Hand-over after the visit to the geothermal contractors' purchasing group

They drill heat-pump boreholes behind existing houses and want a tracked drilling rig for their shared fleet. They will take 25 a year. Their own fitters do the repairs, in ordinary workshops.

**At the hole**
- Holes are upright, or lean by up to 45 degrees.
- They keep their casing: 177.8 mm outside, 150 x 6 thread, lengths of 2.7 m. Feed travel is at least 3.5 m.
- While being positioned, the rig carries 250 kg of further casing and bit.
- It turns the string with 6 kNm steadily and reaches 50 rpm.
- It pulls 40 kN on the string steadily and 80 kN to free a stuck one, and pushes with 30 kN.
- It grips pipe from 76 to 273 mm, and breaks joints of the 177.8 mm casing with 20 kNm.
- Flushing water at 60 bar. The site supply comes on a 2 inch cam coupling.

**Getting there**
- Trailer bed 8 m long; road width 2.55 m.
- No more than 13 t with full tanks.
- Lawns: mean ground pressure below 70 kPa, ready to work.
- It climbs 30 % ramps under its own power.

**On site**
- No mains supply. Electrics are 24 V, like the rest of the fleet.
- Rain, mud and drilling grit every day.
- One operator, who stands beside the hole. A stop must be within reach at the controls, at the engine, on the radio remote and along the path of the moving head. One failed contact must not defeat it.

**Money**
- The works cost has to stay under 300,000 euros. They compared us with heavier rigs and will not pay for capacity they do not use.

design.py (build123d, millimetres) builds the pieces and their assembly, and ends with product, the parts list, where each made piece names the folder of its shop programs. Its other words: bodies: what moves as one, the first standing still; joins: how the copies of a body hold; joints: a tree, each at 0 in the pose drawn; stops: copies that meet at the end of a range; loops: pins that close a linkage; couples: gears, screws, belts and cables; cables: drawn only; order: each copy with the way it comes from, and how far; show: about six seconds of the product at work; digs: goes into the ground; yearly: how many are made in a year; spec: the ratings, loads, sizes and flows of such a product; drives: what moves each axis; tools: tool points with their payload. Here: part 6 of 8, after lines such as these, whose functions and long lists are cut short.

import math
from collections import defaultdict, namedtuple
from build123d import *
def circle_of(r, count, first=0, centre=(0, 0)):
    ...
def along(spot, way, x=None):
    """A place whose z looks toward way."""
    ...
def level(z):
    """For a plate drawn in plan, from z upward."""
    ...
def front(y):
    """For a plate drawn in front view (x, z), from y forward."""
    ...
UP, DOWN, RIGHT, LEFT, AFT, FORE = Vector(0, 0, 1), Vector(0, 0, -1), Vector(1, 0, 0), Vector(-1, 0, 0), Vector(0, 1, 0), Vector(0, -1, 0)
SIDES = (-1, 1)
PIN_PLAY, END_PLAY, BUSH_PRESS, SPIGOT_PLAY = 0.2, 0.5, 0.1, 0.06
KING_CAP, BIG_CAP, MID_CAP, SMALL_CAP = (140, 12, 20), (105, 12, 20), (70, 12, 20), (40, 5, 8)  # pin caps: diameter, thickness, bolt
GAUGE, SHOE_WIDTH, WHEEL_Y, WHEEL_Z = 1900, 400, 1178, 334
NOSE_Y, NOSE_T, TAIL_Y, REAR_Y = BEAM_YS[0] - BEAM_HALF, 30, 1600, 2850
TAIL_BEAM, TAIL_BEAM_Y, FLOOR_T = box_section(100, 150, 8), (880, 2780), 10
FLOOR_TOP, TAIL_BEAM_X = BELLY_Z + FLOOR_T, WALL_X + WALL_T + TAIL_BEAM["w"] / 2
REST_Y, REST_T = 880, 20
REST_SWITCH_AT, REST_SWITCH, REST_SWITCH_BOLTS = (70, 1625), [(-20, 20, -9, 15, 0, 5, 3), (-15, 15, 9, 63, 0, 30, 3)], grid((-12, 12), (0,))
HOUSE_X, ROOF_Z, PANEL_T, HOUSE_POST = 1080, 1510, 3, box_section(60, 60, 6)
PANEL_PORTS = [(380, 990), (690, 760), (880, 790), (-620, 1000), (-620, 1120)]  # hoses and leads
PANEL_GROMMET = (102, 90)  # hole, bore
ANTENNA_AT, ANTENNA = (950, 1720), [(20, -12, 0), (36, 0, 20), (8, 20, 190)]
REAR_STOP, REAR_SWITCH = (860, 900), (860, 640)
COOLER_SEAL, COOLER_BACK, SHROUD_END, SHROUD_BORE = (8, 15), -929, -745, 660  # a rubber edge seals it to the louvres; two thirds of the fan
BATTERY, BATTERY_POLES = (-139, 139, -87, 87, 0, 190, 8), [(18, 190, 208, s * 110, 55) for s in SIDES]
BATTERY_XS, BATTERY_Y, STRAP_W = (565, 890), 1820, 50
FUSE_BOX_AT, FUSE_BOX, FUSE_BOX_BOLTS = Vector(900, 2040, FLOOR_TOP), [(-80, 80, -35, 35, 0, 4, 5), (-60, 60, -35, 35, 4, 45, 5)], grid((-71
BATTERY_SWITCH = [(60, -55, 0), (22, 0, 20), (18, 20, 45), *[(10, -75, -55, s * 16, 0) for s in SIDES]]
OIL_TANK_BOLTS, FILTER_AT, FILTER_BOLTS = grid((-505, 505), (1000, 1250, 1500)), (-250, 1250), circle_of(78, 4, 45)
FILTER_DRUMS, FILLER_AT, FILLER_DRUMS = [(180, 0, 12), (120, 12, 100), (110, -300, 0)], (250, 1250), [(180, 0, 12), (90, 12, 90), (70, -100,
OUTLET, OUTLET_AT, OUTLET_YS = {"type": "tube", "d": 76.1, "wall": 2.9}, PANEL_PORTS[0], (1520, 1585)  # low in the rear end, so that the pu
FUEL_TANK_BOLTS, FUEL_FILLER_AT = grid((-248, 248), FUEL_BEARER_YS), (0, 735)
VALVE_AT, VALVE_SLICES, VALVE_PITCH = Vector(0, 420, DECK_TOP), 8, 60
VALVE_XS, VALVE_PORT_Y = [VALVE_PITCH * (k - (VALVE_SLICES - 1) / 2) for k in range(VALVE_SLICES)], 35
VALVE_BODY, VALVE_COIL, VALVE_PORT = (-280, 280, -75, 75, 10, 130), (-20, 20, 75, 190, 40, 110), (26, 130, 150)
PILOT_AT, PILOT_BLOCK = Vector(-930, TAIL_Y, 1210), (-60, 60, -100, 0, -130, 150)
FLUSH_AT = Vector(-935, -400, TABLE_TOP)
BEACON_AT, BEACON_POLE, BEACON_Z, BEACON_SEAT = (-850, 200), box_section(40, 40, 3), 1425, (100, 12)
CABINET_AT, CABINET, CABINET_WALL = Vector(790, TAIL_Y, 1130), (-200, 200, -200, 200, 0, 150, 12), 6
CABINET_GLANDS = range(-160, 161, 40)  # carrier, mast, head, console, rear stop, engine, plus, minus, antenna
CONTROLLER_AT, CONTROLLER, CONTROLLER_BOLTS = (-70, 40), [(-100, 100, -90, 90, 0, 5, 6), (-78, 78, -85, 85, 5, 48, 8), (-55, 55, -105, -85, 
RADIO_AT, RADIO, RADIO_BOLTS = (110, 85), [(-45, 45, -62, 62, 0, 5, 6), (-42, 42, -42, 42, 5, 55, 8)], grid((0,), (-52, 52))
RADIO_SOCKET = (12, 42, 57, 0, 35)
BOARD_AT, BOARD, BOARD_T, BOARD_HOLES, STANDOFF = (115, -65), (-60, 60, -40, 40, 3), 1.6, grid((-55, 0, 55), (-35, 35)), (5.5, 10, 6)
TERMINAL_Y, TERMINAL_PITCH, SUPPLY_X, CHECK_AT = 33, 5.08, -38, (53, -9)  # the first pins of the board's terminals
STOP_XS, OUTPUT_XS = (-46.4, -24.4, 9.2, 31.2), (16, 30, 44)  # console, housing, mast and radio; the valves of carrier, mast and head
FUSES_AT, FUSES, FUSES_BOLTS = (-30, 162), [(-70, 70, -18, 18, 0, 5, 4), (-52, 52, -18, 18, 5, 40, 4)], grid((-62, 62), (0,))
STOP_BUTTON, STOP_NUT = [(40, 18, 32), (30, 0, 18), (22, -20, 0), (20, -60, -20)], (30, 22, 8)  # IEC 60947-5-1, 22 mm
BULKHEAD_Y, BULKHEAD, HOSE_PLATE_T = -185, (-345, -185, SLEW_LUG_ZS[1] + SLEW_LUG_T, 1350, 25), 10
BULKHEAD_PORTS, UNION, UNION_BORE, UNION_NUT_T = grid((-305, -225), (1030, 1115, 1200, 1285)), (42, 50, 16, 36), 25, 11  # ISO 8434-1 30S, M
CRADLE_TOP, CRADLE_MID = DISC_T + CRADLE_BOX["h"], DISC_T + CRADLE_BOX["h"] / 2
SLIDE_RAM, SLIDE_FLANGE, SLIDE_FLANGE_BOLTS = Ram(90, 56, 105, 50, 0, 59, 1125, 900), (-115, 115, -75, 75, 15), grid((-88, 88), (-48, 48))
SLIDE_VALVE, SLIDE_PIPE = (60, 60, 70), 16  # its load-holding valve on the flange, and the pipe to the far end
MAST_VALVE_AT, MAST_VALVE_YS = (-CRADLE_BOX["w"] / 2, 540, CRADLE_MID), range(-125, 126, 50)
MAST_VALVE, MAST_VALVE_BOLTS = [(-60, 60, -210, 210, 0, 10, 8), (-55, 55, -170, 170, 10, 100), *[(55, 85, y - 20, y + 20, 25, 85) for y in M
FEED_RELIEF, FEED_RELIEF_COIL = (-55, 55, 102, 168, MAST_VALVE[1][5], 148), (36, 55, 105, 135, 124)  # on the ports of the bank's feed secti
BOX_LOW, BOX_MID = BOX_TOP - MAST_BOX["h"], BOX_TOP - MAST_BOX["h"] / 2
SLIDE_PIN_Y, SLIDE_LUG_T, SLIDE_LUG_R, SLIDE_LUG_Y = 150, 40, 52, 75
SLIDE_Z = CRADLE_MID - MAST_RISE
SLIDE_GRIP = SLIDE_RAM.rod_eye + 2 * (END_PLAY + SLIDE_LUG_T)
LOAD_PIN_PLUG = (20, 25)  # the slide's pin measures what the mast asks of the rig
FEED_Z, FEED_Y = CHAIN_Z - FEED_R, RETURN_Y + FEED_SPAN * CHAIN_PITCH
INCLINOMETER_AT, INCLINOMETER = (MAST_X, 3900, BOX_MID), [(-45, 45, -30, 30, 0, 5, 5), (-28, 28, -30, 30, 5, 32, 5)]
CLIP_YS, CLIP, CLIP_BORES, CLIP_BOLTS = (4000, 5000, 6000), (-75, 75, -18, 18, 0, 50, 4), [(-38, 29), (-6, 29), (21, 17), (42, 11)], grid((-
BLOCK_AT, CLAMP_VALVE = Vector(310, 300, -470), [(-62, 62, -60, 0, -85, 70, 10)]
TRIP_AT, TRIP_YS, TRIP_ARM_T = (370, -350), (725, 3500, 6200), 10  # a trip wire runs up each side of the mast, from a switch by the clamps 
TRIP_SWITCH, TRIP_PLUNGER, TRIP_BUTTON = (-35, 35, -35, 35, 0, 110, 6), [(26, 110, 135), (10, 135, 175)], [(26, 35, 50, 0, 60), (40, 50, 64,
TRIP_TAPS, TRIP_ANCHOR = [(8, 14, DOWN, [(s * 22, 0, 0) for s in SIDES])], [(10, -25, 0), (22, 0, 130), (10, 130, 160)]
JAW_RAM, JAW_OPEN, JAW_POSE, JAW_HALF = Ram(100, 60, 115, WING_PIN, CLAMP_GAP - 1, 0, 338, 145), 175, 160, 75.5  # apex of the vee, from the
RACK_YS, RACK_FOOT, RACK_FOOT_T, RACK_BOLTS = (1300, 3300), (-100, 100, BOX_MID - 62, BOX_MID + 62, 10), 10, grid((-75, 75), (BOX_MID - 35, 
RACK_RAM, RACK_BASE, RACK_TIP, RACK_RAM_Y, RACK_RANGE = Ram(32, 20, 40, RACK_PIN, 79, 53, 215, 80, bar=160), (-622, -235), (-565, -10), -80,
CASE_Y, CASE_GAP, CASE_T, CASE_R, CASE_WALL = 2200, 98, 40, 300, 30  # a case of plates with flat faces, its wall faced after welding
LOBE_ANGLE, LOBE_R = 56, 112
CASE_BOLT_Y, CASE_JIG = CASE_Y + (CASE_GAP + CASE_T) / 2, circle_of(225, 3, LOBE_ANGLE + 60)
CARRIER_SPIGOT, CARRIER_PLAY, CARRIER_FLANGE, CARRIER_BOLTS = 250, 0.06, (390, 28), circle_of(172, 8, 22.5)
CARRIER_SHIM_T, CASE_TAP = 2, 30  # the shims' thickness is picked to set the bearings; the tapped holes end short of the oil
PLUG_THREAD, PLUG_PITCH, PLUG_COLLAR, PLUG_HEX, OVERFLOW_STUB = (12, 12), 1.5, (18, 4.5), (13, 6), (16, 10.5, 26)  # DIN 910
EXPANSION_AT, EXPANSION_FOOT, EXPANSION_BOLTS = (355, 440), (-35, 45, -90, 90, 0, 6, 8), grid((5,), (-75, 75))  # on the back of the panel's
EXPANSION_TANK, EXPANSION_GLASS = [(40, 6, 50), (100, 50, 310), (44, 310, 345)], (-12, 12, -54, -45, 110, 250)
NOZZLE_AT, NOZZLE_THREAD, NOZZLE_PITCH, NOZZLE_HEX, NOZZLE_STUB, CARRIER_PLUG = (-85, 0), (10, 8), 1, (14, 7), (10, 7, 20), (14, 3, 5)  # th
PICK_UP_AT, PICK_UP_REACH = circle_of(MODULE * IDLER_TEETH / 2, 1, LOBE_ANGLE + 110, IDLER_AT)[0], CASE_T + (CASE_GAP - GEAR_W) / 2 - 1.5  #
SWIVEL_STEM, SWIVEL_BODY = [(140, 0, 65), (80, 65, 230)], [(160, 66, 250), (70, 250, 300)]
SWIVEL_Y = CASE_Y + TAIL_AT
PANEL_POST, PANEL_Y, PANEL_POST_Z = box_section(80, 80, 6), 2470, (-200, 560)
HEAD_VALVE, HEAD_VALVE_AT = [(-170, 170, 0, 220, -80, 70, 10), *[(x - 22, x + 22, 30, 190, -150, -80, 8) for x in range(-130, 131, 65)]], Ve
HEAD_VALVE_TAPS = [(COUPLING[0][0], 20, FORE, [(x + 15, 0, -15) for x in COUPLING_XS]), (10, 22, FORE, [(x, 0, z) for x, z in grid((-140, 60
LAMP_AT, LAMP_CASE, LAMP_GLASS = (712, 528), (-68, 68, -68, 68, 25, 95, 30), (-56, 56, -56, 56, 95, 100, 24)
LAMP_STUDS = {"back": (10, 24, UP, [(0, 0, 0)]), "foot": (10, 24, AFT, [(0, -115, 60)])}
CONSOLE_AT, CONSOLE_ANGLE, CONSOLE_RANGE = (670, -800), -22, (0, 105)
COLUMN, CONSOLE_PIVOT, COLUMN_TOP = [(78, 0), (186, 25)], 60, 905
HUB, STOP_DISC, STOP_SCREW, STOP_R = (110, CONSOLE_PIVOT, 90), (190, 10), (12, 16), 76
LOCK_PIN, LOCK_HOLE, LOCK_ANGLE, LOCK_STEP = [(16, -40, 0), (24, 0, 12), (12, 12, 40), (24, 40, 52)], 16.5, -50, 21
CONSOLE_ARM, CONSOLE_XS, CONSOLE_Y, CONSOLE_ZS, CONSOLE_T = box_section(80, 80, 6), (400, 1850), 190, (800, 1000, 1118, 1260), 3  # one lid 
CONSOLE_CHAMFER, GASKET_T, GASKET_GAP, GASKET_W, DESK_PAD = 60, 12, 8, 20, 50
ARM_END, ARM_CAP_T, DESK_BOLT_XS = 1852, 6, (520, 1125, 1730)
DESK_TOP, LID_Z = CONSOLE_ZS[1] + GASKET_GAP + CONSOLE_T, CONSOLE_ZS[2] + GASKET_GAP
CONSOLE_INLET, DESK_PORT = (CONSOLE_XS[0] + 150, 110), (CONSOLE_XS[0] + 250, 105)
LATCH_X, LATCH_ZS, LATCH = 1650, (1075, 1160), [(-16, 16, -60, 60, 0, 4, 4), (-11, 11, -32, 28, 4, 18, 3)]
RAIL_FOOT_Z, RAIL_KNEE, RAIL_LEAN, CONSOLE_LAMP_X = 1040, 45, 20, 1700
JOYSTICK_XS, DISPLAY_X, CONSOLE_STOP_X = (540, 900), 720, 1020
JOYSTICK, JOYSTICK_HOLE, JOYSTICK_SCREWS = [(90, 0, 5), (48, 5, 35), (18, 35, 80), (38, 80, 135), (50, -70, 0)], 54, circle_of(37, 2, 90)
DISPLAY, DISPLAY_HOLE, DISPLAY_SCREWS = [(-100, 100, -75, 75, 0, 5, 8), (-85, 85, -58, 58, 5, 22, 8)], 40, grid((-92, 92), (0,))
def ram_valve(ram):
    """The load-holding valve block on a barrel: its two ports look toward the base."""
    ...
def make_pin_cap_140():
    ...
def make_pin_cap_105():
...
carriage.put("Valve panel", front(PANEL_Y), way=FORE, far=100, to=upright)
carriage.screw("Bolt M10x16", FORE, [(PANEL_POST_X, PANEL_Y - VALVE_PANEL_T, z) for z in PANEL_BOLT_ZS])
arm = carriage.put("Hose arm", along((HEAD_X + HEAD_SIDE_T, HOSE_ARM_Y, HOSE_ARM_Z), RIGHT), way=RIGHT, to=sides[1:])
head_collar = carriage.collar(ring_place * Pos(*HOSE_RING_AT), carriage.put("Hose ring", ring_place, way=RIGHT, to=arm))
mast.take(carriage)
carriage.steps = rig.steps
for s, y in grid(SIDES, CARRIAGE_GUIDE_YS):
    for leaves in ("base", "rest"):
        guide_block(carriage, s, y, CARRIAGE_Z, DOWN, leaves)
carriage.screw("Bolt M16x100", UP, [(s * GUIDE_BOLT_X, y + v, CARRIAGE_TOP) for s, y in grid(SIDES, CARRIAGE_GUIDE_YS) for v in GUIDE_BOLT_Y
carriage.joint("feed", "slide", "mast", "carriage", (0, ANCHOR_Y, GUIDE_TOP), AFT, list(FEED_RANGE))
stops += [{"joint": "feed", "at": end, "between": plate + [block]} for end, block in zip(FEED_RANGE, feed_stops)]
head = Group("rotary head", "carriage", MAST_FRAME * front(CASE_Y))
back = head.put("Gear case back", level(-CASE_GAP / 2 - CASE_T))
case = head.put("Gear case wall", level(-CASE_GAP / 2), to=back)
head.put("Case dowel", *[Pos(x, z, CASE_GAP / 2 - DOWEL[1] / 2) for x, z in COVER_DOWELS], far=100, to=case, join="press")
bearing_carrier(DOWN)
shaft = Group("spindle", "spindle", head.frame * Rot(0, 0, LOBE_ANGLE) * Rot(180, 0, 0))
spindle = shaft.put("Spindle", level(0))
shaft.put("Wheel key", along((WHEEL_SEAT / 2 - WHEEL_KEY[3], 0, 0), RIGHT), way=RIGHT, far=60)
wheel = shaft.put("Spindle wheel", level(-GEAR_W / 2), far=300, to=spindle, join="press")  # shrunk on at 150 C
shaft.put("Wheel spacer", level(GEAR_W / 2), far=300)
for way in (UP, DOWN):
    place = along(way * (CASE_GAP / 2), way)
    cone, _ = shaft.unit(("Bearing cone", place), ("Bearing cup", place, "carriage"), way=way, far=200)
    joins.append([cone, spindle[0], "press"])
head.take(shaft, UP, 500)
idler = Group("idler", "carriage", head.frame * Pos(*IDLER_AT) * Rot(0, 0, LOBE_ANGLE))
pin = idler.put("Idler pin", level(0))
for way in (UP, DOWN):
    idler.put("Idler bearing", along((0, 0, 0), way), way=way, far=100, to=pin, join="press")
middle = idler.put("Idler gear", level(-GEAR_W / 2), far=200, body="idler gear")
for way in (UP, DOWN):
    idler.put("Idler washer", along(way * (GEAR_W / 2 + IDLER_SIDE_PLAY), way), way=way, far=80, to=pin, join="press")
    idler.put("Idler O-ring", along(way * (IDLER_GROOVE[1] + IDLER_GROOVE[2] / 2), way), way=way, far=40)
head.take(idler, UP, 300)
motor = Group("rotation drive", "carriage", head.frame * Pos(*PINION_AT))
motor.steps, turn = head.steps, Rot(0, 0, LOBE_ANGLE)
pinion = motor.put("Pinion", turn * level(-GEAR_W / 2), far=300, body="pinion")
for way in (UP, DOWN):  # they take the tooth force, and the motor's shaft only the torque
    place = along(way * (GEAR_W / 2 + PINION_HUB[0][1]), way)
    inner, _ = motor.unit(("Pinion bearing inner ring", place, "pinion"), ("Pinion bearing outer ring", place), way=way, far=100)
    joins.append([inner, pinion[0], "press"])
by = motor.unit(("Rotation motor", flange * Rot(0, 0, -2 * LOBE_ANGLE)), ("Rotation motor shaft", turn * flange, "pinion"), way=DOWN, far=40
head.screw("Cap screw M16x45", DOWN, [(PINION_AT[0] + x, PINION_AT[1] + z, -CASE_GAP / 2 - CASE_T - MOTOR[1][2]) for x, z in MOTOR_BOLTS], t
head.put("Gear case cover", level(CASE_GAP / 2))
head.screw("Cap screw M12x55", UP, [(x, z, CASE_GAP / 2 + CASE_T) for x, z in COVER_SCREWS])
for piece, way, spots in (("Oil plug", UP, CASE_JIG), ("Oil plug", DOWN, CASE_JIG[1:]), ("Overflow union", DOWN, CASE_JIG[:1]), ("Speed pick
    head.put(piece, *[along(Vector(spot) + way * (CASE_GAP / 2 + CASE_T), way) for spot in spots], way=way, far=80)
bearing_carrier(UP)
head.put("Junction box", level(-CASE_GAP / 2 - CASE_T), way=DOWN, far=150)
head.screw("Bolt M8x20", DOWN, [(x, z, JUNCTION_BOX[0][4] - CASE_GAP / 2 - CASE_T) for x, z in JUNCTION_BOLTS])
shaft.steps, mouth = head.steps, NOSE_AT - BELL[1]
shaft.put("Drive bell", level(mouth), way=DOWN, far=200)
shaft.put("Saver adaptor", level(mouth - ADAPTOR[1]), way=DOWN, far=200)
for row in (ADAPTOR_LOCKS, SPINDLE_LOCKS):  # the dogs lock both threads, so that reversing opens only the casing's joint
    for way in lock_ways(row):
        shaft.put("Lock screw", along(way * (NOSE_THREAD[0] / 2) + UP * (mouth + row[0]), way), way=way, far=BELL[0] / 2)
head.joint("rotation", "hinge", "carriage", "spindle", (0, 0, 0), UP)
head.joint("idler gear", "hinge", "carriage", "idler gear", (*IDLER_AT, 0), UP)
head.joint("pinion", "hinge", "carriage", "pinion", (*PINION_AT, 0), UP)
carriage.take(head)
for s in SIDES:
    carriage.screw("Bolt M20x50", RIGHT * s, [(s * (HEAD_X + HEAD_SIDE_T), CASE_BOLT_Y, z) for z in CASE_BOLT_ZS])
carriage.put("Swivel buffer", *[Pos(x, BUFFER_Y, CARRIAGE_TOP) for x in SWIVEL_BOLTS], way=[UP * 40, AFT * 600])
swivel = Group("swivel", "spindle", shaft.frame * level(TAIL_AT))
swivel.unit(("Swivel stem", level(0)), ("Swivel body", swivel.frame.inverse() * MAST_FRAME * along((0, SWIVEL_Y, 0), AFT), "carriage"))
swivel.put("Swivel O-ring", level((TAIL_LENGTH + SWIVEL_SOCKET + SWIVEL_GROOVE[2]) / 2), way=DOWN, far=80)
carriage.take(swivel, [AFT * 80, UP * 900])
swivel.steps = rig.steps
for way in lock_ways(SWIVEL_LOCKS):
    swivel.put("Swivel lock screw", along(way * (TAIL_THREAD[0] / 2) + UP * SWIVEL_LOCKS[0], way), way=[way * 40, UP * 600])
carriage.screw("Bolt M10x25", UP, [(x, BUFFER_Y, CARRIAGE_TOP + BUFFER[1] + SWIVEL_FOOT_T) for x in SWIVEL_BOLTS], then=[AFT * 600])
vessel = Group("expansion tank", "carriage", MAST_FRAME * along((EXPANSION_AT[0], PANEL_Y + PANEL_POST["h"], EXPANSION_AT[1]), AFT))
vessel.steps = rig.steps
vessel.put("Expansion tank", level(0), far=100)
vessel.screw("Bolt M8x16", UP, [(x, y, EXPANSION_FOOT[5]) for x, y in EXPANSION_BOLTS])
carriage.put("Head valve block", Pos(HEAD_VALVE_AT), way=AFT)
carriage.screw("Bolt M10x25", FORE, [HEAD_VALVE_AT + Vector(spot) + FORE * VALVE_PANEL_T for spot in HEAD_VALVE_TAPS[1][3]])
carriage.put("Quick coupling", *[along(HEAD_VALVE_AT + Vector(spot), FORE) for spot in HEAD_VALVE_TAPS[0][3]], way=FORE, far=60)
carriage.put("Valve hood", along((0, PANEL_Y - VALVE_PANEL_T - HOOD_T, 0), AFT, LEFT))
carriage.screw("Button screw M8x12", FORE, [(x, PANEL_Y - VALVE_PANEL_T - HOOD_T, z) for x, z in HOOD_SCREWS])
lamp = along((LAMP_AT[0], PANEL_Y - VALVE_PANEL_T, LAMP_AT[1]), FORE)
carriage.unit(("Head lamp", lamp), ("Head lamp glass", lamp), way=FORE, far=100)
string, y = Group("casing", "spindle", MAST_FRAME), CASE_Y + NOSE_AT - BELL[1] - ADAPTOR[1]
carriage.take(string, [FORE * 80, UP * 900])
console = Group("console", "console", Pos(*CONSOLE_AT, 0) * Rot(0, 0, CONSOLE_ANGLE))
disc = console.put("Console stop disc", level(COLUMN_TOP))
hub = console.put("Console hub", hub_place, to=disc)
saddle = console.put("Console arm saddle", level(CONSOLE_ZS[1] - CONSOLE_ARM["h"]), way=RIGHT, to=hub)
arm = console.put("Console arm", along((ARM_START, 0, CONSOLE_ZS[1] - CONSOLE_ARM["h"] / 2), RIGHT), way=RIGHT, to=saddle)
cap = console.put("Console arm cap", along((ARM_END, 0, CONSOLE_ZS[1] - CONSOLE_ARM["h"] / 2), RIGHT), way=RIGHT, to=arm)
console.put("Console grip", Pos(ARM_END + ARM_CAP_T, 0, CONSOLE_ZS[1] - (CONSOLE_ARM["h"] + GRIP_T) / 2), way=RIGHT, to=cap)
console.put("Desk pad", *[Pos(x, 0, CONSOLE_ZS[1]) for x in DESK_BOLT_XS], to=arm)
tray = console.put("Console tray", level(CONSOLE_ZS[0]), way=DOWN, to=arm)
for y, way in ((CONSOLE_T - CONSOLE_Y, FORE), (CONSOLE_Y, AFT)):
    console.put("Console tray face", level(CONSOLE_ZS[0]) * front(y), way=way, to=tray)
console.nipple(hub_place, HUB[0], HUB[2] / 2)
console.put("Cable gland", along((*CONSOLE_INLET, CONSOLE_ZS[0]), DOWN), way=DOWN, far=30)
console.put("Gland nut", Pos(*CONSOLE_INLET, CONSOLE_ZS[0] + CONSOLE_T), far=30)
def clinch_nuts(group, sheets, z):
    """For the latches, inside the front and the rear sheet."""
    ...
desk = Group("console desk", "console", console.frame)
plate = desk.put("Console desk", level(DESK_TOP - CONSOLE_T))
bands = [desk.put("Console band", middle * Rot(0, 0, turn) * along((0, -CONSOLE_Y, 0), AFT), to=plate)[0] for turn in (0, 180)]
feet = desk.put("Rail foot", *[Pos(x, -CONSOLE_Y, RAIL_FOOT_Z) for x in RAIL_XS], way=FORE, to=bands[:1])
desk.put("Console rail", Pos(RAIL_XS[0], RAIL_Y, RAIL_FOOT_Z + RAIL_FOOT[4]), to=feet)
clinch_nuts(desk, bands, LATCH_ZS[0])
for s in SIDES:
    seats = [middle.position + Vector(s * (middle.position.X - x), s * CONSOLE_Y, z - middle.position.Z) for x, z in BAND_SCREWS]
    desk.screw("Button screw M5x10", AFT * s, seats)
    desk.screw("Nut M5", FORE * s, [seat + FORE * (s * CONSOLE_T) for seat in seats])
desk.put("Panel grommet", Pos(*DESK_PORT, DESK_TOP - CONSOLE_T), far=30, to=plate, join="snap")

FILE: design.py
desk.put("Console gasket", level(DESK_TOP - CONSOLE_T - GASKET_T), way=DOWN, to=plate, join="glue")
desk.put("Console gasket", level(CONSOLE_ZS[2]), to=bands, join="glue")
console.take(desk)
console.screw("Bolt M8x12", UP, [(x, 0, DESK_TOP) for x in DESK_BOLT_XS])
lid, over = Group("console lid", "console", console.frame), level(CONSOLE_ZS[3]) * Rot(180, 0, 0)
top = lid.put("Console lid", over)
faces = [lid.put("Console lid face", over * front(y), way=way, to=top)[0] for y, way in ((CONSOLE_Y, FORE), (CONSOLE_T - CONSOLE_Y, AFT))]
clinch_nuts(lid, faces, LATCH_ZS[1])
lid.put("Joystick", *[Pos(x, 0, CONSOLE_ZS[3]) for x in JOYSTICK_XS], far=150)
lid.put("Display", Pos(DISPLAY_X, 0, CONSOLE_ZS[3]), far=150)
seats = [Vector(x + u, v, CONSOLE_ZS[3]) for xs, spots in ((JOYSTICK_XS, JOYSTICK_SCREWS), ([DISPLAY_X], DISPLAY_SCREWS)) for x in xs for u, v in spots]
lid.screw("Cap screw M5x16", UP, [seat + UP * JOYSTICK[0][2] for seat in seats])
lid.screw("Nut M5", DOWN, [seat + DOWN * CONSOLE_T for seat in seats])
lid.put("Stop button", Pos(CONSOLE_STOP_X, 0, CONSOLE_ZS[3]), far=150)
lid.put("Ring nut", along((CONSOLE_STOP_X, 0, CONSOLE_ZS[3] - CONSOLE_T), DOWN), way=DOWN, far=150)
_, stud_y, stud_z = LAMP_STUDS["foot"][3][0]
lamp = along((CONSOLE_LAMP_X, stud_z, CONSOLE_ZS[3] - stud_y), FORE)
lid.unit(("Console lamp", lamp), ("Console lamp glass", lamp), far=150)
lid.screw("Nut M10", DOWN, [(CONSOLE_LAMP_X, 0, CONSOLE_ZS[3] - CONSOLE_T)])
console.take(lid)
for way, x in ((FORE, LATCH_X), (AFT, sum(CONSOLE_XS) - LATCH_X), (AFT, LATCH_X), (FORE, sum(CONSOLE_XS) - LATCH_X)):
    console.put("Console latch", along(way * CONSOLE_Y + Vector(x, 0, sum(LATCH_ZS) / 2), way), way=way, far=100)
    console.screw("Button screw M5x10", way, [way * (CONSOLE_Y + LATCH[0][5]) + Vector(x, 0, z) for z in LATCH_ZS])
stop_screw = rig.screw("Cap screw M12x16", UP, [(*circle_of(STOP_R, 1, CONSOLE_ANGLE + 180, CONSOLE_AT)[0], COLUMN_TOP)])
rig.take(console, [UP * 130, RIGHT * 2000])
z = COLUMN_TOP + STOP_DISC[1] + HUB[2] + END_PLAY
rig.put("Pin cap 105", Pos(*CONSOLE_AT, z), far=60)
rig.screw("Bolt M20x40", UP, [(*CONSOLE_AT, z + BIG_CAP[1])])
lock_at = (*circle_of(STOP_R, 1, CONSOLE_ANGLE + LOCK_ANGLE, CONSOLE_AT)[0], COLUMN_TOP + STOP_DISC[1])
lock = rig.put("Console lock pin", Pos(lock_at), far=60, body="console lock")
rig.joint("console lock", "slide", "chassis", "console lock", lock_at, UP, [0, 60], loose=True)
console.joint("console", "hinge", "chassis", "console", (0, 0, COLUMN_TOP + HUB[2] / 2), UP, list(CONSOLE_RANGE), holds_by=lock + disc)
stops += [{"joint": "console", "at": end, "between": disc + stop_screw} for end in CONSOLE_RANGE]


# ---- hoses and leads
HOSE, LEAD, SLEEVE, PIPE = "black rubber", "#2b2b2e rubber", "#85868c rubber", "zinc steel"


def at(group, x, y, z, way=None):
    """A station of a hose or lead, on the group's body."""
    return group.body, group.point((x, y, z)), way and group.way(way).normalized()


def hanging(body, x, y, z, way=None):
    """A station of a free loop, in the rig's frame."""
    return body, *at(rig, x, y, z, way)[1:]


def aimed(stations):
    """Gives each station that has no direction the mean of its two runs."""
    runs = [(b[1] - a[1]).normalized() for a, b in zip(stations, stations[1:])]
    return [(body, spot, way or (runs[max(k - 1, 0)] + runs[min(k, len(runs) - 1)]).normalized()) for k, (body, spot, way) in enumerate(stations)]


def lead(d, *stations, finish=LEAD):
    cables.append({"d": d, "finish": finish, "through": [list(station) for station in aimed(stations)]})


def hose(d, *stations, finish=HOSE):
    lead(d, *stations, finish=finish)


def strand(stations, across, u, v=0):
    """The same way, u toward across and v square to it, without twist."""
    moved = []
    for body, spot, way in aimed(stations):
        across = (across - way * across.dot(way)).normalized()
        moved.append((body, spot + across * u + way.cross(across) * v, way))
    return moved


def pair(d, across, *stations, pitch=None, finish=HOSE):
    for s in SIDES:
        hose(d, *strand(stations, across, s * (pitch or d + 2) / 2), finish=finish)


def port(name, face, way=None):
    """The station on a cylinder's valve block, on its top (UP) or a side (FORE, AFT)."""
    ram, place = rams[name]
    start, stop, half, top = ram_valve(ram)
    return at(Group(name, f"{name} barrel", place), (start + stop) / 2, half * face.Y, top if face == UP else top - half / 2, way or -face)


def ram_socket(name, face):
    """The station on the socket of a cylinder's position sensor, beside its ports."""
    ram, place = rams[name]
    _, stop, half, top = ram_valve(ram)
    return at(Group(name, f"{name} barrel", place), stop - 10, half * face.Y, top - half / 2, -face)


def section(k, s=0):
    """Ports of a section of the main valve bank."""
    return at(rig, VALVE_AT.X + VALVE_XS[k], VALVE_AT.Y + s * VALVE_PORT_Y, VALVE_AT.Z + VALVE_PORT[2], UP)


def mast_section(k):
    return at(cradle, MAST_VALVE_AT[0] - MAST_VALVE[1][5], MAST_VALVE_AT[1] + MAST_VALVE_YS[k], MAST_VALVE_AT[2], LEFT)


def union(row, column, rear=False):
    x, z = BULKHEAD_PORTS[4 * column + row]
    return at(post, x, BULKHEAD_Y + UNION[3] if rear else BULKHEAD_Y - HOSE_PLATE_T - UNION[2] - UNION[3], z, FORE)


def gland(k, way=FORE):
    """In a gland of the cabinet, where a harness parts into its cores."""
    return at(cabinet, CABINET_GLANDS[k], CABINET[2] - 15, 60, way)


def panel_port(k, x=0, z=0, way=AFT):
    return at(rig, PANEL_PORTS[k][0] + x, TAIL_Y, PANEL_PORTS[k][1] + z, way)


# tank, pumps, cooler and fuel
hose(PANEL_GROMMET[1], at(rig, OUTLET_AT[0], OUTLET_YS[1] - 40, OUTLET_AT[1], AFT), panel_port(0), at(rig, 660, 2170, 850, Vector(0.4, 1, -0.2)))  # bore 76: 1.2 m/s at full flow
pair(38, UP, at(rig, 835, 2170, 960, FORE), at(rig, 760, 1880, 850), panel_port(1, way=FORE), at(rig, 660, 1100, 860), at(rig, 610, 680, 975), at(rig, 280, 420, 985, LEFT))
hose(50, at(rig, -280, 420, 990, LEFT), at(rig, -610, 780, 990), panel_port(3, -14), at(rig, -760, 1800, 990), at(rig, COOLER_BACK, 1820, 990, LEFT))
hose(50, at(rig, COOLER_BACK, 1820, 1120, RIGHT), at(rig, -760, 1800, 1120), panel_port(4, -14, way=FORE), at(rig, -625, 1400, 1250), at(rig, -520, 1290, 1440), at(rig, FILTER_AT[0] - 60, FILTER_AT[1], 1462, RIGHT))
pair(10, RIGHT, at(rig, 0, FUEL_FILLER_AT[1] + 45, 882, AFT), at(rig, 0, 1440, 875, AFT), at(rig, 0, 1640, 840), at(rig, 0, 2040, 850, AFT))
pilot_port = lambda x, way: at(rig, PILOT_AT.X + x, PILOT_AT.Y - 50, PILOT_AT.Z + PILOT_BLOCK[4] - 45, way)
hose(14, at(rig, 900, 2230, 1000, RIGHT), at(rig, 960, 1900, 1150), at(rig, 0, 1700, 1150, LEFT), at(rig, -520, 1700, 1030), panel_port(3, 30, way=FORE), at(rig, -760, 1480, 920), pilot_port(10, UP))
hose(14, pilot_port(-10, DOWN), at(rig, -880, 1420, 940), at(rig, -660, 900, 945), at(rig, -280, 470, 940, RIGHT))  # pilot oil for both valve banks
hose(12, at(rig, 280, 470, 940, RIGHT), at(rig, 570, 720, 935), at(rig, 625, 1100, 850), panel_port(1, -32), at(rig, 640, 1880, 900), at(rig, 680, 2170, 1000, AFT))  # load signal to the pump's regulator
drain_port = lambda x, y: at(rig, FILLER_AT[0] + x, FILLER_AT[1] + y, oil_top + 35, Vector(-x, -y, 0))  # case drains enter under the filler, past cooler and filter
hose(24, at(rig, 750, 2230, 975, UP), at(rig, 730, 2100, 1090), at(rig, 480, 1800, 1100), at(rig, 0, 1740, 1120, LEFT), at(rig, -480, 1730, 1120), panel_port(4, 30, way=FORE), at(rig, -570, 1460, 1250), at(rig, -400, 1450, 1440), at(rig, 60, 1400, 1445), drain_port(-32, 32))
hose(18, at(rig, 280, 370, 940, RIGHT), at(rig, 420, 480, 1000), at(rig, 440, 800, 1250), at(rig, 330, 960, 1440), drain_port(15, -42))
for s in SIDES:
    hose(16, at(rig, s * 625, WHEEL_Y, WHEEL_Z + 60, UP), at(rig, s * 590, 1200, 700), at(rig, s * 575, 1200, 1250), at(rig, s * 440, 1170, 1440), *[at(rig, 0, 1130, 1445)] * (s < 0), drain_port(38 * s, -24))
# tracks, flushing pump and slew
for s, k in ((-1, 6), (1, 7)):
    pair(28, AFT, section(k), at(rig, 170 + s * 140, 450, 1190 - s * 20, RIGHT * s), at(rig, s * 610, 520, 980, DOWN), at(rig, s * 700, 700, 720), at(rig, s * 620, 960, 650), at(rig, s * 470, 1150, 430, DOWN), at(rig, s * 600, WHEEL_Y, WHEEL_Z, RIGHT * s), pitch=2 * VALVE_PORT_Y)
pair(26, AFT, section(5), at(rig, -100, 330, 1260, LEFT), at(rig, -560, -80, 1250), at(rig, -700, -480, 1120), at(rig, -870, -660, 1130, LEFT), pitch=2 * VALVE_PORT_Y)
by_pump = lambda x, y, z, way=None: at(rig, *(FLUSH_AT + Vector(x, y, z)), way)
hose(12, by_pump(-65, -225, 240, LEFT), by_pump(-130, -200, 190), by_pump(-125, -175, 85), by_pump(-10, -165, 45, RIGHT), by_pump(190, -90, 45), at(rig, -680, -250, 990), at(rig, -520, 0, 1190), at(rig, -450, 140, 1170), at(rig, -380, 330, 960), at(rig, -280, 370, 940, RIGHT))  # its motor's drain
pair(18, AFT, section(4), at(rig, 0, 280, 1150), at(rig, -20, 70, 1030, FORE), at(rig, -140, -70, 1000), at(rig, -340, -50, 1000), port("slew", FORE), pitch=36)

# eight lines to the bulkhead on the slew post
for row in range(4):
    x, drop = -560 - 36 * row, 36 * row
    trunk = [at(rig, -400 - drop, VALVE_AT.Y, 1160 + drop, LEFT), at(rig, x - 20, 400, 900, DOWN), at(rig, x, 150, 400), at(rig, x, -210, 365, FORE), at(rig, x + 10, -460, 560), hanging("slew post", -470 - drop // 2, -500, 860 + drop)]
    d = 26 if row < 2 else 38  # bore 25 for rotation and the mast's supply
    for column, s in enumerate(SIDES):
        hose(d, section(row, s), *strand(trunk, AFT, s * (d / 2 + 1)), union(row, column, rear=True))

# boom: lift, tilt, and supply to the mast's valve bank
sag = [at(post, -290, -520, 1180), at(post, -440, -700, 900), at(boom, -510, -680, -170), at(boom, -570, -1000, -90), at(tilt, -640, 230, 130), at(cradle, -470, 130, 130), at(cradle, -190, 370, CRADLE_MID, AFT)]
for column, s in enumerate(SIDES):
    tee = at(post, -345 - s * 11, -470, 800, Vector(0, -0.3, -1))
    hose(20, union(0, column), tee, at(post, -390 - s * 11, -500, 600), *strand([port("left lift", AFT)], post.way(AFT), s * 12))
    hose(20, union(1, column), *strand([at(post, -240, -420, 1250), at(boom, -130, -250, 480), port("tilt", UP)], AFT, s * 12))
    hose(40, union(3, column), *strand(sag, RIGHT, s * 22), finish=SLEEVE)
pair(18, post.way(AFT), port("left lift", FORE, FORE), at(post, 0, -540, 500, RIGHT), port("right lift", AFT), pitch=24)
beside_supply = [at(post, -230, -520, 1270), *strand(sag[1:-1], UP, 50)]
pair(16, RIGHT, at(rig, -60, VALVE_AT.Y - 75, 990, FORE), at(rig, -60, 70, 1030, FORE), at(rig, -50, -250, 1260), at(post, -90, -300, 1440), *beside_supply, at(cradle, -200, 370, CRADLE_MID + 40, AFT))  # the mast bank's pilot oil and drain

# The head's bundle: rotation, flushing water, service lines, drain and harness. It runs round the tilt pin and up the cradle's back, and hangs from the cradle's top
# in a free loop of 3.7 m; feed and slide together draw its ends 2.8 m apart at most.
loop = [at(post, -410, -620, 830), at(post, -395, -800, 620), at(boom, -280, -790, -270), (*boom_collar[:2], -boom_collar[2]), at(boom, -340, -1250, -170), at(tilt, -520, 20, -20), at(tilt, -480, 380, 130), at(cradle, -440, 260, -80),
        at(cradle, -300, 620, -70), *cradle_collars[:2], at(cradle, -140, 1680, -70), at(cradle, 115, 1780, -70, RIGHT), at(cradle, 370, 1690, -50), cradle_collars[2], at(cradle, 470, 1000, -120),
        hanging("tilt head", 700, -2050, 900), hanging("boom", 530, -2220, 670), hanging("boom", 590, -2290, 470), hanging("boom", 745, -2310, 385), hanging("boom", 905, -2330, 500), hanging("boom", 990, -2350, 780),
        hanging("mast", 1050, -2340, 1170), hanging("carriage", 1119, -2289, 1574), head_collar]
port_xs = [HEAD_VALVE_AT.X + (row[0] + row[1]) / 2 for row in HEAD_VALVE[1:]]
inlets = [(at(carriage, x - 25, PANEL_Y + 20, 30), at(carriage, x, PANEL_Y + 110, HEAD_VALVE_AT.Z + HEAD_VALVE[1][4], UP)) for x in port_xs]
ways = [strand(loop, UP, u, v) for u, v in [(0, 0), *circle_of(42, 6)]]
arch = [at(rig, -620, 60, 1290), at(rig, -330, -330, 1400), at(post, -250, -280, 1410), at(post, -290, -500, 1200)]

hose(44, at(rig, FLUSH_AT.X + 10, 530, 1130, RIGHT), at(rig, -740, 380, 1160), *arch, *ways[0], at(carriage, 570, 2640, -30), at(carriage, 480, 2760, 210), at(carriage, 220, 2780, 360), at(carriage, -90, 2780, 340), at(carriage, -330, 2810, 150),
     at(carriage, -180, 2980, 0, RIGHT), at(carriage, 0, 2780, 0, FORE), at(carriage, 0, SWIVEL_Y + SWIVEL_BODY[1][2], 0, FORE))
for column in (0, 1):
    hose(38, union(2, column), at(post, -330 + 45 * column, -440, 1110), *ways[1 + column], *inlets[column])
for k in (0, 1):
    hose(32, at(rig, -200 + 40 * k, VALVE_AT.Y - 75, 1000, FORE), at(rig, -200 + 40 * k, 70, 1030, FORE), at(rig, -150 + 30 * k, -250, 1250), at(post, -160 - 40 * k, -300, 1420), at(post, -220 - 40 * k, -520, 1200), *ways[3 + k], *inlets[2 + k])
hose(32, at(rig, FILLER_AT[0], FILLER_AT[1] - 45, oil_top + 35, FORE), at(rig, 230, 980, 1430, FORE), at(rig, 200, 840, 1360), at(rig, -100, 0, 1400), at(post, -300, -300, 1450), at(post, -340, -500, 1220), *ways[5], *inlets[4])

# on the head
motor_port = UP.rotate(Axis.Y, -LOBE_ANGLE)
pair(38, AFT, at(carriage, port_xs[4], 2525, 300, DOWN), at(carriage, 725, 2440, 140), at(carriage, 630, 2390, 30), at(carriage, 500, 2460, 30), at(carriage, 410, 2590, 130), at(carriage, 289, 2580, 239, motor_port))
hose(24, at(carriage, port_xs[3], 2520, 300, DOWN), at(carriage, 640, 2430, 150), at(carriage, 540, 2390, 100), at(carriage, 400, 2375, 160), at(carriage, 268, 2370, 254, motor_port))  # the motor's drain
case_back = CASE_Y + CASE_GAP / 2 + CASE_T
tank_side = at(carriage, EXPANSION_AT[0] - EXPANSION_TANK[1][0] / 2, 2645, EXPANSION_AT[1], LEFT)
arches = [strand([tank_side, at(carriage, 115, 2640, 420), at(carriage, -96, 2615, 375), at(carriage, -232, 2560, 270)], AFT, s * 13) for s in SIDES]  # with the mast raised they fall all the way, and trap no air
hose(24, *arches[1], at(carriage, -250, 2480, 170), at(carriage, -150, 2400, 170), at(carriage, CASE_JIG[0][0], case_back + OVERFLOW_STUB[1], CASE_JIG[0][1], FORE))
hose(24, *arches[0], at(carriage, -215, 2520, 130), at(carriage, -130, 2450, 20), at(carriage, NOZZLE_AT[0], case_back + CARRIER_SHIM_T + CARRIER_FLANGE[1] + NOZZLE_STUB[1], 0, FORE))
pair(16, AFT, at(carriage, port_xs[1], 2515, 300, DOWN), at(carriage, 570, 2450, 220), at(carriage, 690, 2450, 190, RIGHT), at(carriage, 775, 2490, 290, UP), at(carriage, 745, 2500, 370, UP), finish=PIPE)  # join the manifold's sections
for x, _, z in (HEAD_VALVE_AT + Vector(spot) for spot in HEAD_VALVE_TAPS[0][3]):  # the dust caps' tethers
    lead(4, at(carriage, x - 12, PANEL_Y - 100, z + 18, UP), at(carriage, x - 32, PANEL_Y - 75, z + 85, AFT), at(carriage, x - 8, PANEL_Y - 35, z + 18, DOWN), finish="red rubber")

# from the mast's valve bank: clamps, slide, rod cradles, swing and feed
pair(22, AFT, mast_section(0), at(cradle, -420, 250, 100), at(cradle, -370, -500, 0), at(cradle, -120, -900, -220), at(mast, 250, 480, -980), at(mast, 360, 240, -730), at(mast, 330, 100, -560), at(mast, BLOCK_AT.X, 215, -465, AFT), pitch=52)
pair(18, AFT, mast_section(1), at(cradle, -430, 250, 150), at(cradle, -330, -750, 130, FORE), at(cradle, SLIDE_FLANGE[0] - SLIDE_VALVE[1], slide_end - 5, CRADLE_MID, RIGHT), pitch=20)
for y, name, way in zip(RACK_YS, ("lower rod cradle", "upper rod cradle"), ([at(cradle, -400, 350, 200), at(mast, -330, 1130, -600)], [at(cradle, -480, 650, 170), at(cradle, -620, 1000, 60), at(mast, -330, 2980, -660)])):
    y += RACK_RAM_Y
    lead(22, mast_section(2 + (y > 2000)), *way, at(mast, -540, y, -535), at(mast, -702, y, -495), at(mast, -754, y, -344), hanging(f"{name} barrel", *mast.point((-632, y, -185)), mast.way(RIGHT)), finish=HOSE)  # twin hose in a sleeve
pair(18, AFT, mast_section(4), at(cradle, -310, 640, 20), at(cradle, -150, 680, -50, RIGHT), at(cradle, 330, 850, -50), port("swing", AFT), pitch=24)
for k, (x, d) in enumerate(CLIP_BORES):  # the feed motor's two hoses and its drain, and the encoder's lead; their bow gives the slide its slack
    clips = [at(mast, x, y, BOX_LOW - CLIP[5] / 2, AFT) for y in CLIP_YS]
    bow = [at(cradle, -440 + x, 820, 90), at(cradle, -540 + x, 1150, -170), at(cradle, -430 + x, 1560, -440), at(mast, -210 + x, 3570, -1140), at(mast, x, 3780, -770)]
    if k < 2:
        hose(d - 1, at(bank, x + 22, MAST_VALVE_YS[5], FEED_RELIEF[5], UP), *bow, *clips, at(mast, -256 + x, 6380, -640), at(mast, -560 + x, 6470, -500), at(mast, -725, FEED_Y - 75, FEED_Z - x - 22, AFT))
    elif k == 2:
        hose(d - 1, at(cradle, -210, 710, CRADLE_MID + 30, AFT), *bow, *clips, at(mast, -200, 6420, -660), at(mast, -480, 6520, -560), at(mast, -600, FEED_Y - 75, FEED_Z, AFT))
    else:
        lead(d - 1, at(cradle, -190, 710, CRADLE_MID, AFT), *bow, *clips, at(mast, 170, 6400, -640), at(mast, 280, 6600, -500), at(mast, 215, FEED_Y, FEED_Z, LEFT))
hose(16, at(mast, -725, FEED_Y, FEED_Z + 80, UP), at(mast, -640, FEED_Y, -230), at(mast, -500, FEED_Y, -230), at(mast, -420, FEED_Y, FEED_Z + 102, DOWN))  # brake release

# clamp cylinders
for k, (tier, y) in enumerate(((lower, lower_y), (upper, upper_y))):
    for s in SIDES:
        top = at(mast, BLOCK_AT.X + 30 * s, 255 + 30 * k, BLOCK_AT.Z + CLAMP_VALVE[0][5], DOWN)
        across = [at(mast, -300, 295 + 35 * k, -280), at(mast, 0, 295 + 35 * k, -290, RIGHT), at(mast, 210, 295 + 25 * k, -290)] if s < 0 else [at(mast, 400, 240 + 40 * k, -270)]
        pair(14, tier.way(AFT), at(tier, s * 500, 0, -JAW_RAM.tube / 2 - 15, Vector(s, 0, -1)), at(tier, s * 580, 0, -150), at(tier, s * 520, 40 - 80 * k, -230), *across, top)
pair(14, mast.way(UP), at(mast, 372, 270, -480, RIGHT), at(mast, 490, 400, -560), port("breakout", UP))

# Flushing water comes from the site to the pump's cam coupling, and runs through swivel, spindle, adaptor and casing out of the bit.
# Supply: two 12 V 75 Ah batteries in series and the 28 V 80 A alternator give 24 V; plus through the fuse box, 300 A and 70 mm2 to the starter,
# 40 A and 10 mm2 to the cabinet; minus through the battery switch to the engine, with a strap to the chassis.
# The cabinet's fuse block has 7.5 A each for logic, valves and lamps.
# Logic, 24 V 5 A: controller, radio receiver, engine control, display, joysticks, inclinometer, depth encoder, load pin and the position sensors of slew and swing, on CAN; speed pick-up and rest switch, on inputs of the controller. The receiver's antenna stands on the roof.
# Valves, 24 V 6 A through the stop relay board, whose three outputs are the only supply of the coils on carrier, mast and head. Two force-guided relays lie in series in it.
# Each has a loop of its own through one contact of the console's and the housing's stop button, of both trip switches and of the radio receiver; one loop switches plus, the other minus.
# Either loop open drops the pilot valve and every coil, and the spring brakes close. The controller keeps its outputs off until it is reset on the display,
# and takes that reset only if the relays' back contacts have shown that both fell and the pilot block's sensor that its pressure did.
# Main valve bank (tracks, slew, lift, tilt, rotation, flushing, mast supply): 16 PWM outputs of the controller, 1 A each, by the valve harness.
# Mast valve bank (swing, slide, feed, rod cradles, clamp supply), feed relief block and clamp manifold: the bank's CAN node, 1 A a coil, by the mast harness, which carries the trip switches' loops too.
# Head manifold, head lamp (2.1 A) and speed pick-up: controller, by the head harness. Beacon (0.8 A) and console lamp (2.1 A): controller outputs.
poles = [(x + u, BATTERY_Y + v, FLOOR_TOP + top) for x in BATTERY_XS for _, _, top, u, v in BATTERY_POLES]
lead(14, at(rig, *poles[1], UP), at(rig, (poles[1][0] + poles[2][0]) / 2, poles[1][1], 720, RIGHT), at(rig, *poles[2], DOWN))
fused = [at(rig, FUSE_BOX_AT.X + x, FUSE_BOX_AT.Y, FLOOR_TOP + FUSE_BOX[1][5], way) for x, way in ((40, DOWN), (-40, UP), (0, UP))]
switched = [at(rig, REAR_SWITCH[0] + x, REAR_Y - PANEL_T + end, REAR_SWITCH[1], way) for (_, end, _, x, _), way in zip(BATTERY_SWITCH[3:], (AFT, FORE))]
lead(14, at(rig, *poles[3], UP), at(rig, 985, 1960, 735, AFT), fused[0], finish="red rubber")
lead(14, fused[1], at(rig, 680, 2020, 700), at(rig, 390, 2000, 860, LEFT), finish="red rubber")
lead(14, at(rig, *poles[0], UP), at(rig, 480, 1970, 730, AFT), at(rig, 560, 2300, 560), switched[0])
lead(14, switched[1], at(rig, 720, 2570, 720), at(rig, 370, 2420, 820, FORE))
lead(12, at(rig, 200, 2420, 780, AFT), at(rig, 230, 2600, 700), at(rig, TAIL_BEAM_X - TAIL_BEAM["w"] / 2, 2680, 540, RIGHT))
lead(8, fused[2], at(rig, 930, 1950, 770), at(rig, 930, 1750, 790), panel_port(2, 25, way=FORE), gland(6, AFT), finish="red rubber")
lead(8, at(rig, 60, 2040, 790, FORE), at(rig, 110, 1900, 820), at(rig, 350, 1830, 830), at(rig, 600, 1780, 830), at(rig, 850, 1690, 790), panel_port(2, 0, -20, FORE), gland(7, AFT))
lead(12, gland(5), panel_port(2, 0, 20), at(rig, 700, 1800, 1000), at(rig, 200, 1950, 1050), at(rig, 100, 2040, 1050, AFT))
lead(7, gland(4), panel_port(2, -25), at(rig, 1000, 1900, 860), at(rig, 1000, 2500, 880, AFT), at(rig, REAR_STOP[0], REAR_Y - 60, REAR_STOP[1], AFT))
lead(5, at(cabinet, RADIO_AT[0] + RADIO_SOCKET[2], RADIO_AT[1], RADIO_SOCKET[4], RIGHT), at(cabinet, 186, 50, 45, FORE), at(cabinet, 184, -120, 60), gland(8), at(rig, 930, 1535, 850), panel_port(2, 22, 22),
     at(rig, 935, 1690, 900), at(rig, *ANTENNA_AT, 1300, UP), at(rig, *ANTENNA_AT, ROOF_Z + PANEL_T + ANTENNA[0][1], UP))
deck_side = [at(rig, 640, 1380, 860), at(rig, 560, 1100, 940, FORE)]
lead(16, gland(0), *strand(deck_side, RIGHT, 0), at(rig, 450, 720, 985), at(rig, VALVE_XS[-1] + 20, 580, 985, LEFT))
lead(7, at(rig, VALVE_XS[0] - 20, 580, 985, LEFT), at(rig, -560, 800, 950), at(rig, -640, 1300, 1100), at(rig, PILOT_AT.X + 18, TAIL_Y - 120, PILOT_AT.Z + 32, LEFT))
lead(7, at(rig, VALVE_XS[0] - 20, 560, 985, LEFT), at(rig, -560, 480, 960), at(rig, -680, 300, 860), at(rig, -780, 200, 850, LEFT), at(rig, *BEACON_AT, 915, UP), at(rig, *BEACON_AT, 945, UP), at(rig, *BEACON_AT, BEACON_Z - 20, UP))
for k in (1, 2):
    forward = [gland(k), *strand(deck_side, RIGHT, 18 * k), at(rig, 480 + 16 * k, 350, 930), at(rig, 150 + 16 * k, 70, 1000, FORE), at(rig, 0, -250, 1250), at(post, -130 + 16 * k, -300, 1420)]
    if k == 1:
        lead(14, *forward, *strand(beside_supply, UP, 20), at(cradle, -165, 370, CRADLE_MID + 35, AFT))
    else:
        lead(14, *forward, at(post, -200, -520, 1170), *ways[6], at(carriage, 690, 2560, 30), at(carriage, 700, 2680, 370, UP))
lead(8, at(cradle, -160, 370, CRADLE_MID - 40, FORE), at(cradle, -380, 150, 60), at(cradle, -420, -500, -20), at(cradle, -120, -880, -260), at(mast, 230, 440, -960), at(mast, 310, 270, -555, UP))
lead(5, at(bank, 85, MAST_VALVE_YS[5], 55, RIGHT), at(bank, 125, 130, 75), at(bank, 128, 135, 110), at(bank, *FEED_RELIEF_COIL[2:], LEFT))
# rest switch, and the position sensors of slew and swing
lead(6, at(rig, REST_SWITCH_AT[0] + REST_SWITCH[1][1], REST_Y - REST_T - 15, 1655, RIGHT), at(rig, 200, 836, 1560), at(rig, 335, 836, 1350, DOWN), at(rig, 330, 790, 1130), at(rig, VALVE_XS[-1], 560, VALVE_AT.Z + VALVE_COIL[5], DOWN))
lead(6, at(rig, VALVE_XS[4], 550, VALVE_AT.Z + VALVE_COIL[5], UP), at(rig, 60, 420, 1110), at(rig, 45, 260, 1100), at(rig, 20, 70, 985, FORE), at(rig, -130, -100, 960), at(rig, -330, -95, 955), ram_socket("slew", FORE))
lead(6, at(cradle, -153, 710, CRADLE_MID - 50, AFT), at(cradle, -158, 745, 10), at(cradle, -60, 760, 0, RIGHT), at(cradle, 330, 830, -10), ram_socket("swing", AFT))
lead(6, at(mast, -SLIDE_GRIP / 2 - MID_CAP[1] - LOAD_PIN_PLUG[1], SLIDE_PIN_Y, SLIDE_Z, LEFT), at(mast, -150, 110, -745), at(mast, -110, 40, -680), at(mast, 0, 30, -665, RIGHT), at(mast, 190, 80, -660), at(mast, 275, 262, BLOCK_AT.Z + CLAMP_VALVE[0][4], UP))
trip_x, trip_y, trip_z = TRIP_AT[0] + TRIP_SWITCH[0], TRIP_YS[0] + 25, TRIP_AT[1]
lead(7, at(mast, -trip_x, trip_y, trip_z + 15, RIGHT), at(mast, -160, 732, -334, RIGHT), at(mast, 160, 732, -334, RIGHT), at(mast, trip_x, trip_y, trip_z + 15, RIGHT))
lead(7, at(mast, trip_x, trip_y, trip_z - 15, LEFT), at(mast, 260, 735, -365), at(mast, 220, 660, -362, FORE), at(mast, 220, 330, -365, FORE), at(mast, 215, 275, -420), at(mast, BLOCK_AT.X + CLAMP_VALVE[0][0], 270, -455, RIGHT))
for s in SIDES:  # the trip wires
    lead(4, at(mast, s * TRIP_AT[0], TRIP_YS[0] + TRIP_PLUNGER[1][2], trip_z), at(mast, s * TRIP_AT[0], TRIP_YS[2] - TRIP_ARM_T - TRIP_ANCHOR[2][2], trip_z), finish=PIPE)
lead(6, at(cradle, -160, 710, CRADLE_MID - 40, AFT), *strand(bow[:-1], UP, -14), at(mast, 150, 3780, -760), at(mast, 116, INCLINOMETER_AT[1], BOX_MID - 30, UP))
lead(7, at(carriage, 735, 2490, 370, DOWN), at(carriage, 705, 2455, 335, FORE), at(carriage, 650, 2425, 400), at(carriage, 605, 2415, 500, UP), at(carriage, LAMP_AT[0] + LAMP_CASE[0], 2410, LAMP_AT[1] + 25, RIGHT))
lead(12, at(carriage, 415, 2578, 490, LEFT), at(carriage, 280, 2578, 480), at(carriage, 90, 2480, 400), at(carriage, 35, case_back + 8, 326, FORE))
lead(7, at(carriage, -15, case_back + 8, 326, AFT), at(carriage, -10, 2380, 300), at(carriage, PICK_UP_AT[0], 2380, PICK_UP_AT[1] + 10), at(carriage, PICK_UP_AT[0], case_back + 30, PICK_UP_AT[1], FORE))

lead(12, gland(3), at(rig, 700, 1380, 830), at(rig, 690, 700, 640, FORE), at(rig, 690, -200, 620, FORE), at(rig, 690, -420, 680), at(rig, 800, -640, 800), hanging("console", 960, -760, 790), hanging("console", 1175, -880, 735), at(console, *CONSOLE_INLET, CONSOLE_ZS[0] - 20, UP), at(console, *CONSOLE_INLET, CONSOLE_ZS[0] + 20, UP),
     at(console, *DESK_PORT, DESK_TOP, UP), at(console, DISPLAY_X, 0, CONSOLE_ZS[3], UP))
for x, z in [(x, JOYSTICK[-1][1]) for x in JOYSTICK_XS] + [(CONSOLE_STOP_X, STOP_BUTTON[-1][1]), (CONSOLE_LAMP_X, -24)]:
    lead(5, at(console, DISPLAY_X, 0, CONSOLE_ZS[3], DOWN), at(console, (DISPLAY_X + x) / 2, -30, 1130), at(console, x, 0, CONSOLE_ZS[3] + z, UP))
plug, terminal = CONTROLLER_AT[1] + CONTROLLER[2][2], lambda x, y, way: at(cabinet, BOARD_AT[0] + x, BOARD_AT[1] + y, 24, way)
edge = TERMINAL_Y + 4
for k in range(4):
    lead(8, gland(k, AFT), at(cabinet, CONTROLLER_AT[0] - 40 + 22 * k, plug, 32, AFT))
for k, x in zip((3, 4, 1), STOP_XS):
    lead(5, gland(k, AFT), terminal(x + 1.5 * TERMINAL_PITCH, -edge, AFT))
lead(5, at(cabinet, RADIO_AT[0] + 30, RADIO_AT[1] - 42, 45, FORE), at(cabinet, 165, -60, 70), at(cabinet, 160, -130, 50), terminal(STOP_XS[3] + 1.5 * TERMINAL_PITCH, -edge, AFT))
for k, x in enumerate(OUTPUT_XS):
    lead(5, gland(k, AFT), at(cabinet, 10 + 12 * k, -110, 100), at(cabinet, BOARD_AT[0] + x - 15, -20, 85), at(cabinet, BOARD_AT[0] + x - 4, 5, 45), terminal(x - TERMINAL_PITCH / 2, edge, FORE))
lead(3, terminal(CHECK_AT[0] + 4, CHECK_AT[1] + TERMINAL_PITCH / 2, RIGHT), at(cabinet, 183, -75, 40), at(cabinet, 150, -85, 58), at(cabinet, 10, -95, 50), at(cabinet, CONTROLLER_AT[0] + 45, plug, 18, AFT))
for k, x in ((5, 40), (7, 50)):
    lead(6, gland(k, AFT), at(cabinet, 40, -130, 70), at(cabinet, CONTROLLER_AT[0] + x, plug, 32, AFT))
fuses = [at(cabinet, FUSES_AT[0] + x, FUSES_AT[1], CABINET_WALL + FUSES[1][5], DOWN) for x in (40, 15, -10, -35)]
lead(6, gland(6, AFT), at(cabinet, 70, -60, 110), at(cabinet, 40, 110, 100), fuses[0])
lead(3, terminal(SUPPLY_X, edge, AFT), at(cabinet, 55, 20, 60), at(cabinet, 5, 120, 85), fuses[1])
lead(3, gland(7, AFT), at(cabinet, 60, -90, 75), at(cabinet, 62, -5, 50), terminal(SUPPLY_X - TERMINAL_PITCH, edge, FORE))
for k in (0, 1):
    lead(4, at(cabinet, CONTROLLER_AT[0] + 20 * k, plug, 20, FORE), at(cabinet, CONTROLLER_AT[0] + 20 * k, plug - 35, 65, UP), at(cabinet, CONTROLLER_AT[0] + 20 * k, 110, 95, AFT), fuses[3 - k])
lead(5, at(cabinet, CONTROLLER_AT[0] + 78, RADIO_AT[1], 35, RIGHT), at(cabinet, RADIO_AT[0] - 42, RADIO_AT[1], 35, RIGHT))

def copies(name, piece):
    return [Part(piece.wrapped.Moved(place.wrapped)) for place in places[name]]


if __name__ == "__main__":
    assembly = Compound(children=[
        *copies("Pin cap 105", make_pin_cap_105()),  # Pin cap 105
        *copies("Pin cap 140", make_pin_cap_140()),  # Pin cap 140
        *copies("Pin cap 70", make_pin_cap_70()),  # Pin cap 70
        *copies("Pin cap 40", make_pin_cap_40()),  # Pin cap 40
        *copies("Pin keeper", make_pin_keeper()),  # Pin keeper
        *copies("Grease nipple", make_grease_nipple()),  # Grease nipple
        *copies("Bush 120", make_bush_120()),  # Bush 120
        *copies("Bush 80", make_bush_80()),  # Bush 80
        *copies("Bush 70", make_bush_70()),  # Bush 70
        *copies("Track chain", make_track_chain()),  # Track chain
        *copies("Roller shaft", make_roller_shaft()),  # Roller shaft
        *copies("Roller shell", make_roller_shell()),  # Roller shell
        *copies("Idler yoke", make_idler_yoke()),  # Idler yoke
        *copies("Idler wheel", make_idler_wheel()),  # Idler wheel
        *copies("Final drive motor", make_final_drive_motor()),  # Final drive motor
        *copies("Final drive drum", make_final_drive_drum()),  # Final drive drum
        *copies("Sprocket", make_sprocket()),  # Sprocket
        *copies("Track frame outer plate", make_track_frame_outer_plate()),  # Track frame outer plate
        *copies("Track frame inner plate", make_track_frame_inner_plate()),  # Track frame inner plate
        *copies("Drive housing plate", make_drive_housing_plate()),  # Drive housing plate
        *copies("Drive housing web", make_drive_housing_web()),  # Drive housing web
        *copies("Drive housing cheek", make_drive_housing_cheek()),  # Drive housing cheek
        *copies("Track frame top plate", make_track_frame_top_plate()),  # Track frame top plate
        *copies("Track frame bulkhead", make_track_frame_bulkhead()),  # Track frame bulkhead
        *copies("Roller bar", make_roller_bar()),  # Roller bar
        *copies("Idler guide", make_idler_guide()),  # Idler guide
        *copies("Carrier post", make_carrier_post()),  # Carrier post
        *copies("Tensioner hatch", make_tensioner_hatch()),  # Tensioner hatch
        *copies("Lashing ring", make_lashing_ring()),  # Lashing ring
        *copies("Cross beam", make_cross_beam()),  # Cross beam
        *copies("Cross beam cap", make_cross_beam_cap()),  # Cross beam cap
        *copies("Chassis wall", make_chassis_wall()),  # Chassis wall
        *copies("Nose plate", make_nose_plate()),  # Nose plate
        *copies("Kingpin lug", make_kingpin_lug()),  # Kingpin lug
        *copies("Slew base lug", make_slew_base_lug()),  # Slew base lug
        *copies("Chassis tie", make_chassis_tie()),  # Chassis tie
        *copies("Deck", make_deck()),  # Deck
        *copies("Valve guard", make_valve_guard()),  # Valve guard
        *copies("Mast rest", make_mast_rest()),  # Mast rest
        *copies("Rest switch", make_rest_switch()),  # Rest switch
        *copies("Tail beam", make_tail_beam()),  # Tail beam
        *copies("Engine mount pad", make_engine_mount_pad()),  # Engine mount pad
        *copies("Engine floor", make_engine_floor()),  # Engine floor
        *copies("Housing post", make_housing_post()),  # Housing post
        *copies("Housing rail", make_housing_rail()),  # Housing rail
        *copies("Housing front panel", make_housing_front_panel()),  # Housing front panel
        *copies("Panel grommet", make_panel_grommet()),  # Panel grommet
        *copies("Housing rear panel", make_housing_rear_panel()),  # Housing rear panel
        *copies("Door hinge post", make_door_hinge_post()),  # Door hinge post
        *copies("Door lock post", make_door_lock_post()),  # Door lock post
        *copies("Engine door", make_engine_door()),  # Engine door
        *copies("Door rib", make_door_rib()),  # Door rib
        *copies("Door hinge base", make_door_hinge_base()),  # Door hinge base
        *copies("Door hinge leaf", make_door_hinge_leaf()),  # Door hinge leaf
        *copies("Door lock", make_door_lock()),  # Door lock
        *copies("Door lock cam", make_door_lock_cam()),  # Door lock cam
        *copies("Door handle", make_door_handle()),  # Door handle
        *copies("Antenna", make_antenna()),  # Antenna
        *copies("Louvre panel", make_louvre_panel()),  # Louvre panel
        *copies("Roof", make_roof()),  # Roof
        *copies("Engine mount", make_engine_mount()),  # Engine mount
        *copies("Diesel engine", make_diesel_engine()),  # Diesel engine
        *copies("Main pump", make_main_pump()),  # Main pump
        *copies("Cooler", make_cooler()),  # Cooler
        *copies("Battery", make_battery()),  # Battery
        *copies("Battery tray", make_battery_tray()),  # Battery tray
        *copies("Battery strap", make_battery_strap()),  # Battery strap
        *copies("Fuse box", make_fuse_box()),  # Fuse box
        *copies("Battery switch", make_battery_switch()),  # Battery switch
        *copies("Oil tank shell", make_oil_tank_shell()),  # Oil tank shell
        *copies("Oil tank end", make_oil_tank_end()),  # Oil tank end
        *copies("Oil tank outlet end", make_oil_tank_outlet_end()),  # Oil tank outlet end
        *copies("Oil tank outlet", make_oil_tank_outlet()),  # Oil tank outlet
        *copies("Oil tank baffle", make_oil_tank_baffle()),  # Oil tank baffle
        *copies("Oil tank base", make_oil_tank_base()),  # Oil tank base
        *copies("Fuel tank shell", make_fuel_tank_shell()),  # Fuel tank shell
        *copies("Fuel tank end", make_fuel_tank_end()),  # Fuel tank end
        *copies("Fuel tank base", make_fuel_tank_base()),  # Fuel tank base
        *copies("Fuel tank bearer", make_fuel_tank_bearer()),  # Fuel tank bearer
        *copies("Tank flange", make_tank_flange()),  # Tank flange
        *copies("Drain plug", make_drain_plug()),  # Drain plug
        *copies("Return filter", make_return_filter()),  # Return filter
        *copies("Oil filler", make_oil_filler()),  # Oil filler
        *copies("Fuel filler", make_fuel_filler()),  # Fuel filler
        *copies("Valve bank", make_valve_bank()),  # Valve bank
        *copies("Pilot valve block", make_pilot_valve_block()),  # Pilot valve block
        *copies("Pump stand leg", make_pump_stand_leg()),  # Pump stand leg
        *copies("Pump stand arm", make_pump_stand_arm()),  # Pump stand arm
        *copies("Pump table", make_pump_table()),  # Pump table
        *copies("Table grommet", make_table_grommet()),  # Table grommet
        *copies("Flushing pump", make_flushing_pump()),  # Flushing pump
        *copies("Eye bolt", make_eye_bolt()),  # Eye bolt
        *copies("Beacon pole", make_beacon_pole()),  # Beacon pole
        *copies("Beacon seat", make_beacon_seat()),  # Beacon seat
        *copies("Beacon base", make_beacon_base()),  # Beacon base
        *copies("Beacon dome", make_beacon_dome()),  # Beacon dome
        *copies("Cabinet", make_cabinet()),  # Cabinet
        *copies("Cabinet lid", make_cabinet_lid()),  # Cabinet lid
        *copies("Controller", make_controller()),  # Controller
        *copies("Radio receiver", make_radio_receiver()),  # Radio receiver
        *copies("Fuse block", make_fuse_block()),  # Fuse block
        *copies("Stop relay board", make_stop_relay_board()),  # Stop relay board
        *copies("Stop button", make_stop_button()),  # Stop button
        *copies("Ring nut", make_ring_nut()),  # Ring nut
        *copies("Kingpin", make_kingpin()),  # Kingpin
        *copies("Boom pin", make_boom_pin()),  # Boom pin
        *copies("Lift pin", make_lift_pin()),  # Lift pin
        *copies("Tilt base pin", make_tilt_base_pin()),  # Tilt base pin
        *copies("Tilt rod pin", make_tilt_rod_pin()),  # Tilt rod pin
        *copies("Slew pin", make_slew_pin()),  # Slew pin
        *copies("Swing base pin", make_swing_base_pin()),  # Swing base pin
        *copies("Swing rod pin", make_swing_rod_pin()),  # Swing rod pin
        *copies("King boss", make_king_boss()),  # King boss
        *copies("Boom boss", make_boom_boss()),  # Boom boss
        *copies("Lift boss", make_lift_boss()),  # Lift boss
        *copies("Lug boss 70", make_lug_boss_70()),  # Lug boss 70
        *copies("Post cheek", make_post_cheek()),  # Post cheek
        *copies("Post web", make_post_web()),  # Post web
        *copies("Post breast plate", make_post_breast_plate()),  # Post breast plate
        *copies("Slew lever", make_slew_lever()),  # Slew lever
        *copies("Hose bulkhead", make_hose_bulkhead()),  # Hose bulkhead
        *copies("Bulkhead union", make_bulkhead_union()),  # Bulkhead union
        *copies("Union nut", make_union_nut()),  # Union nut
        *copies("Boom side", make_boom_side()),  # Boom side
        *copies("Boom flange", make_boom_flange()),  # Boom flange
        *copies("Boom lower flange", make_boom_lower_flange()),  # Boom lower flange
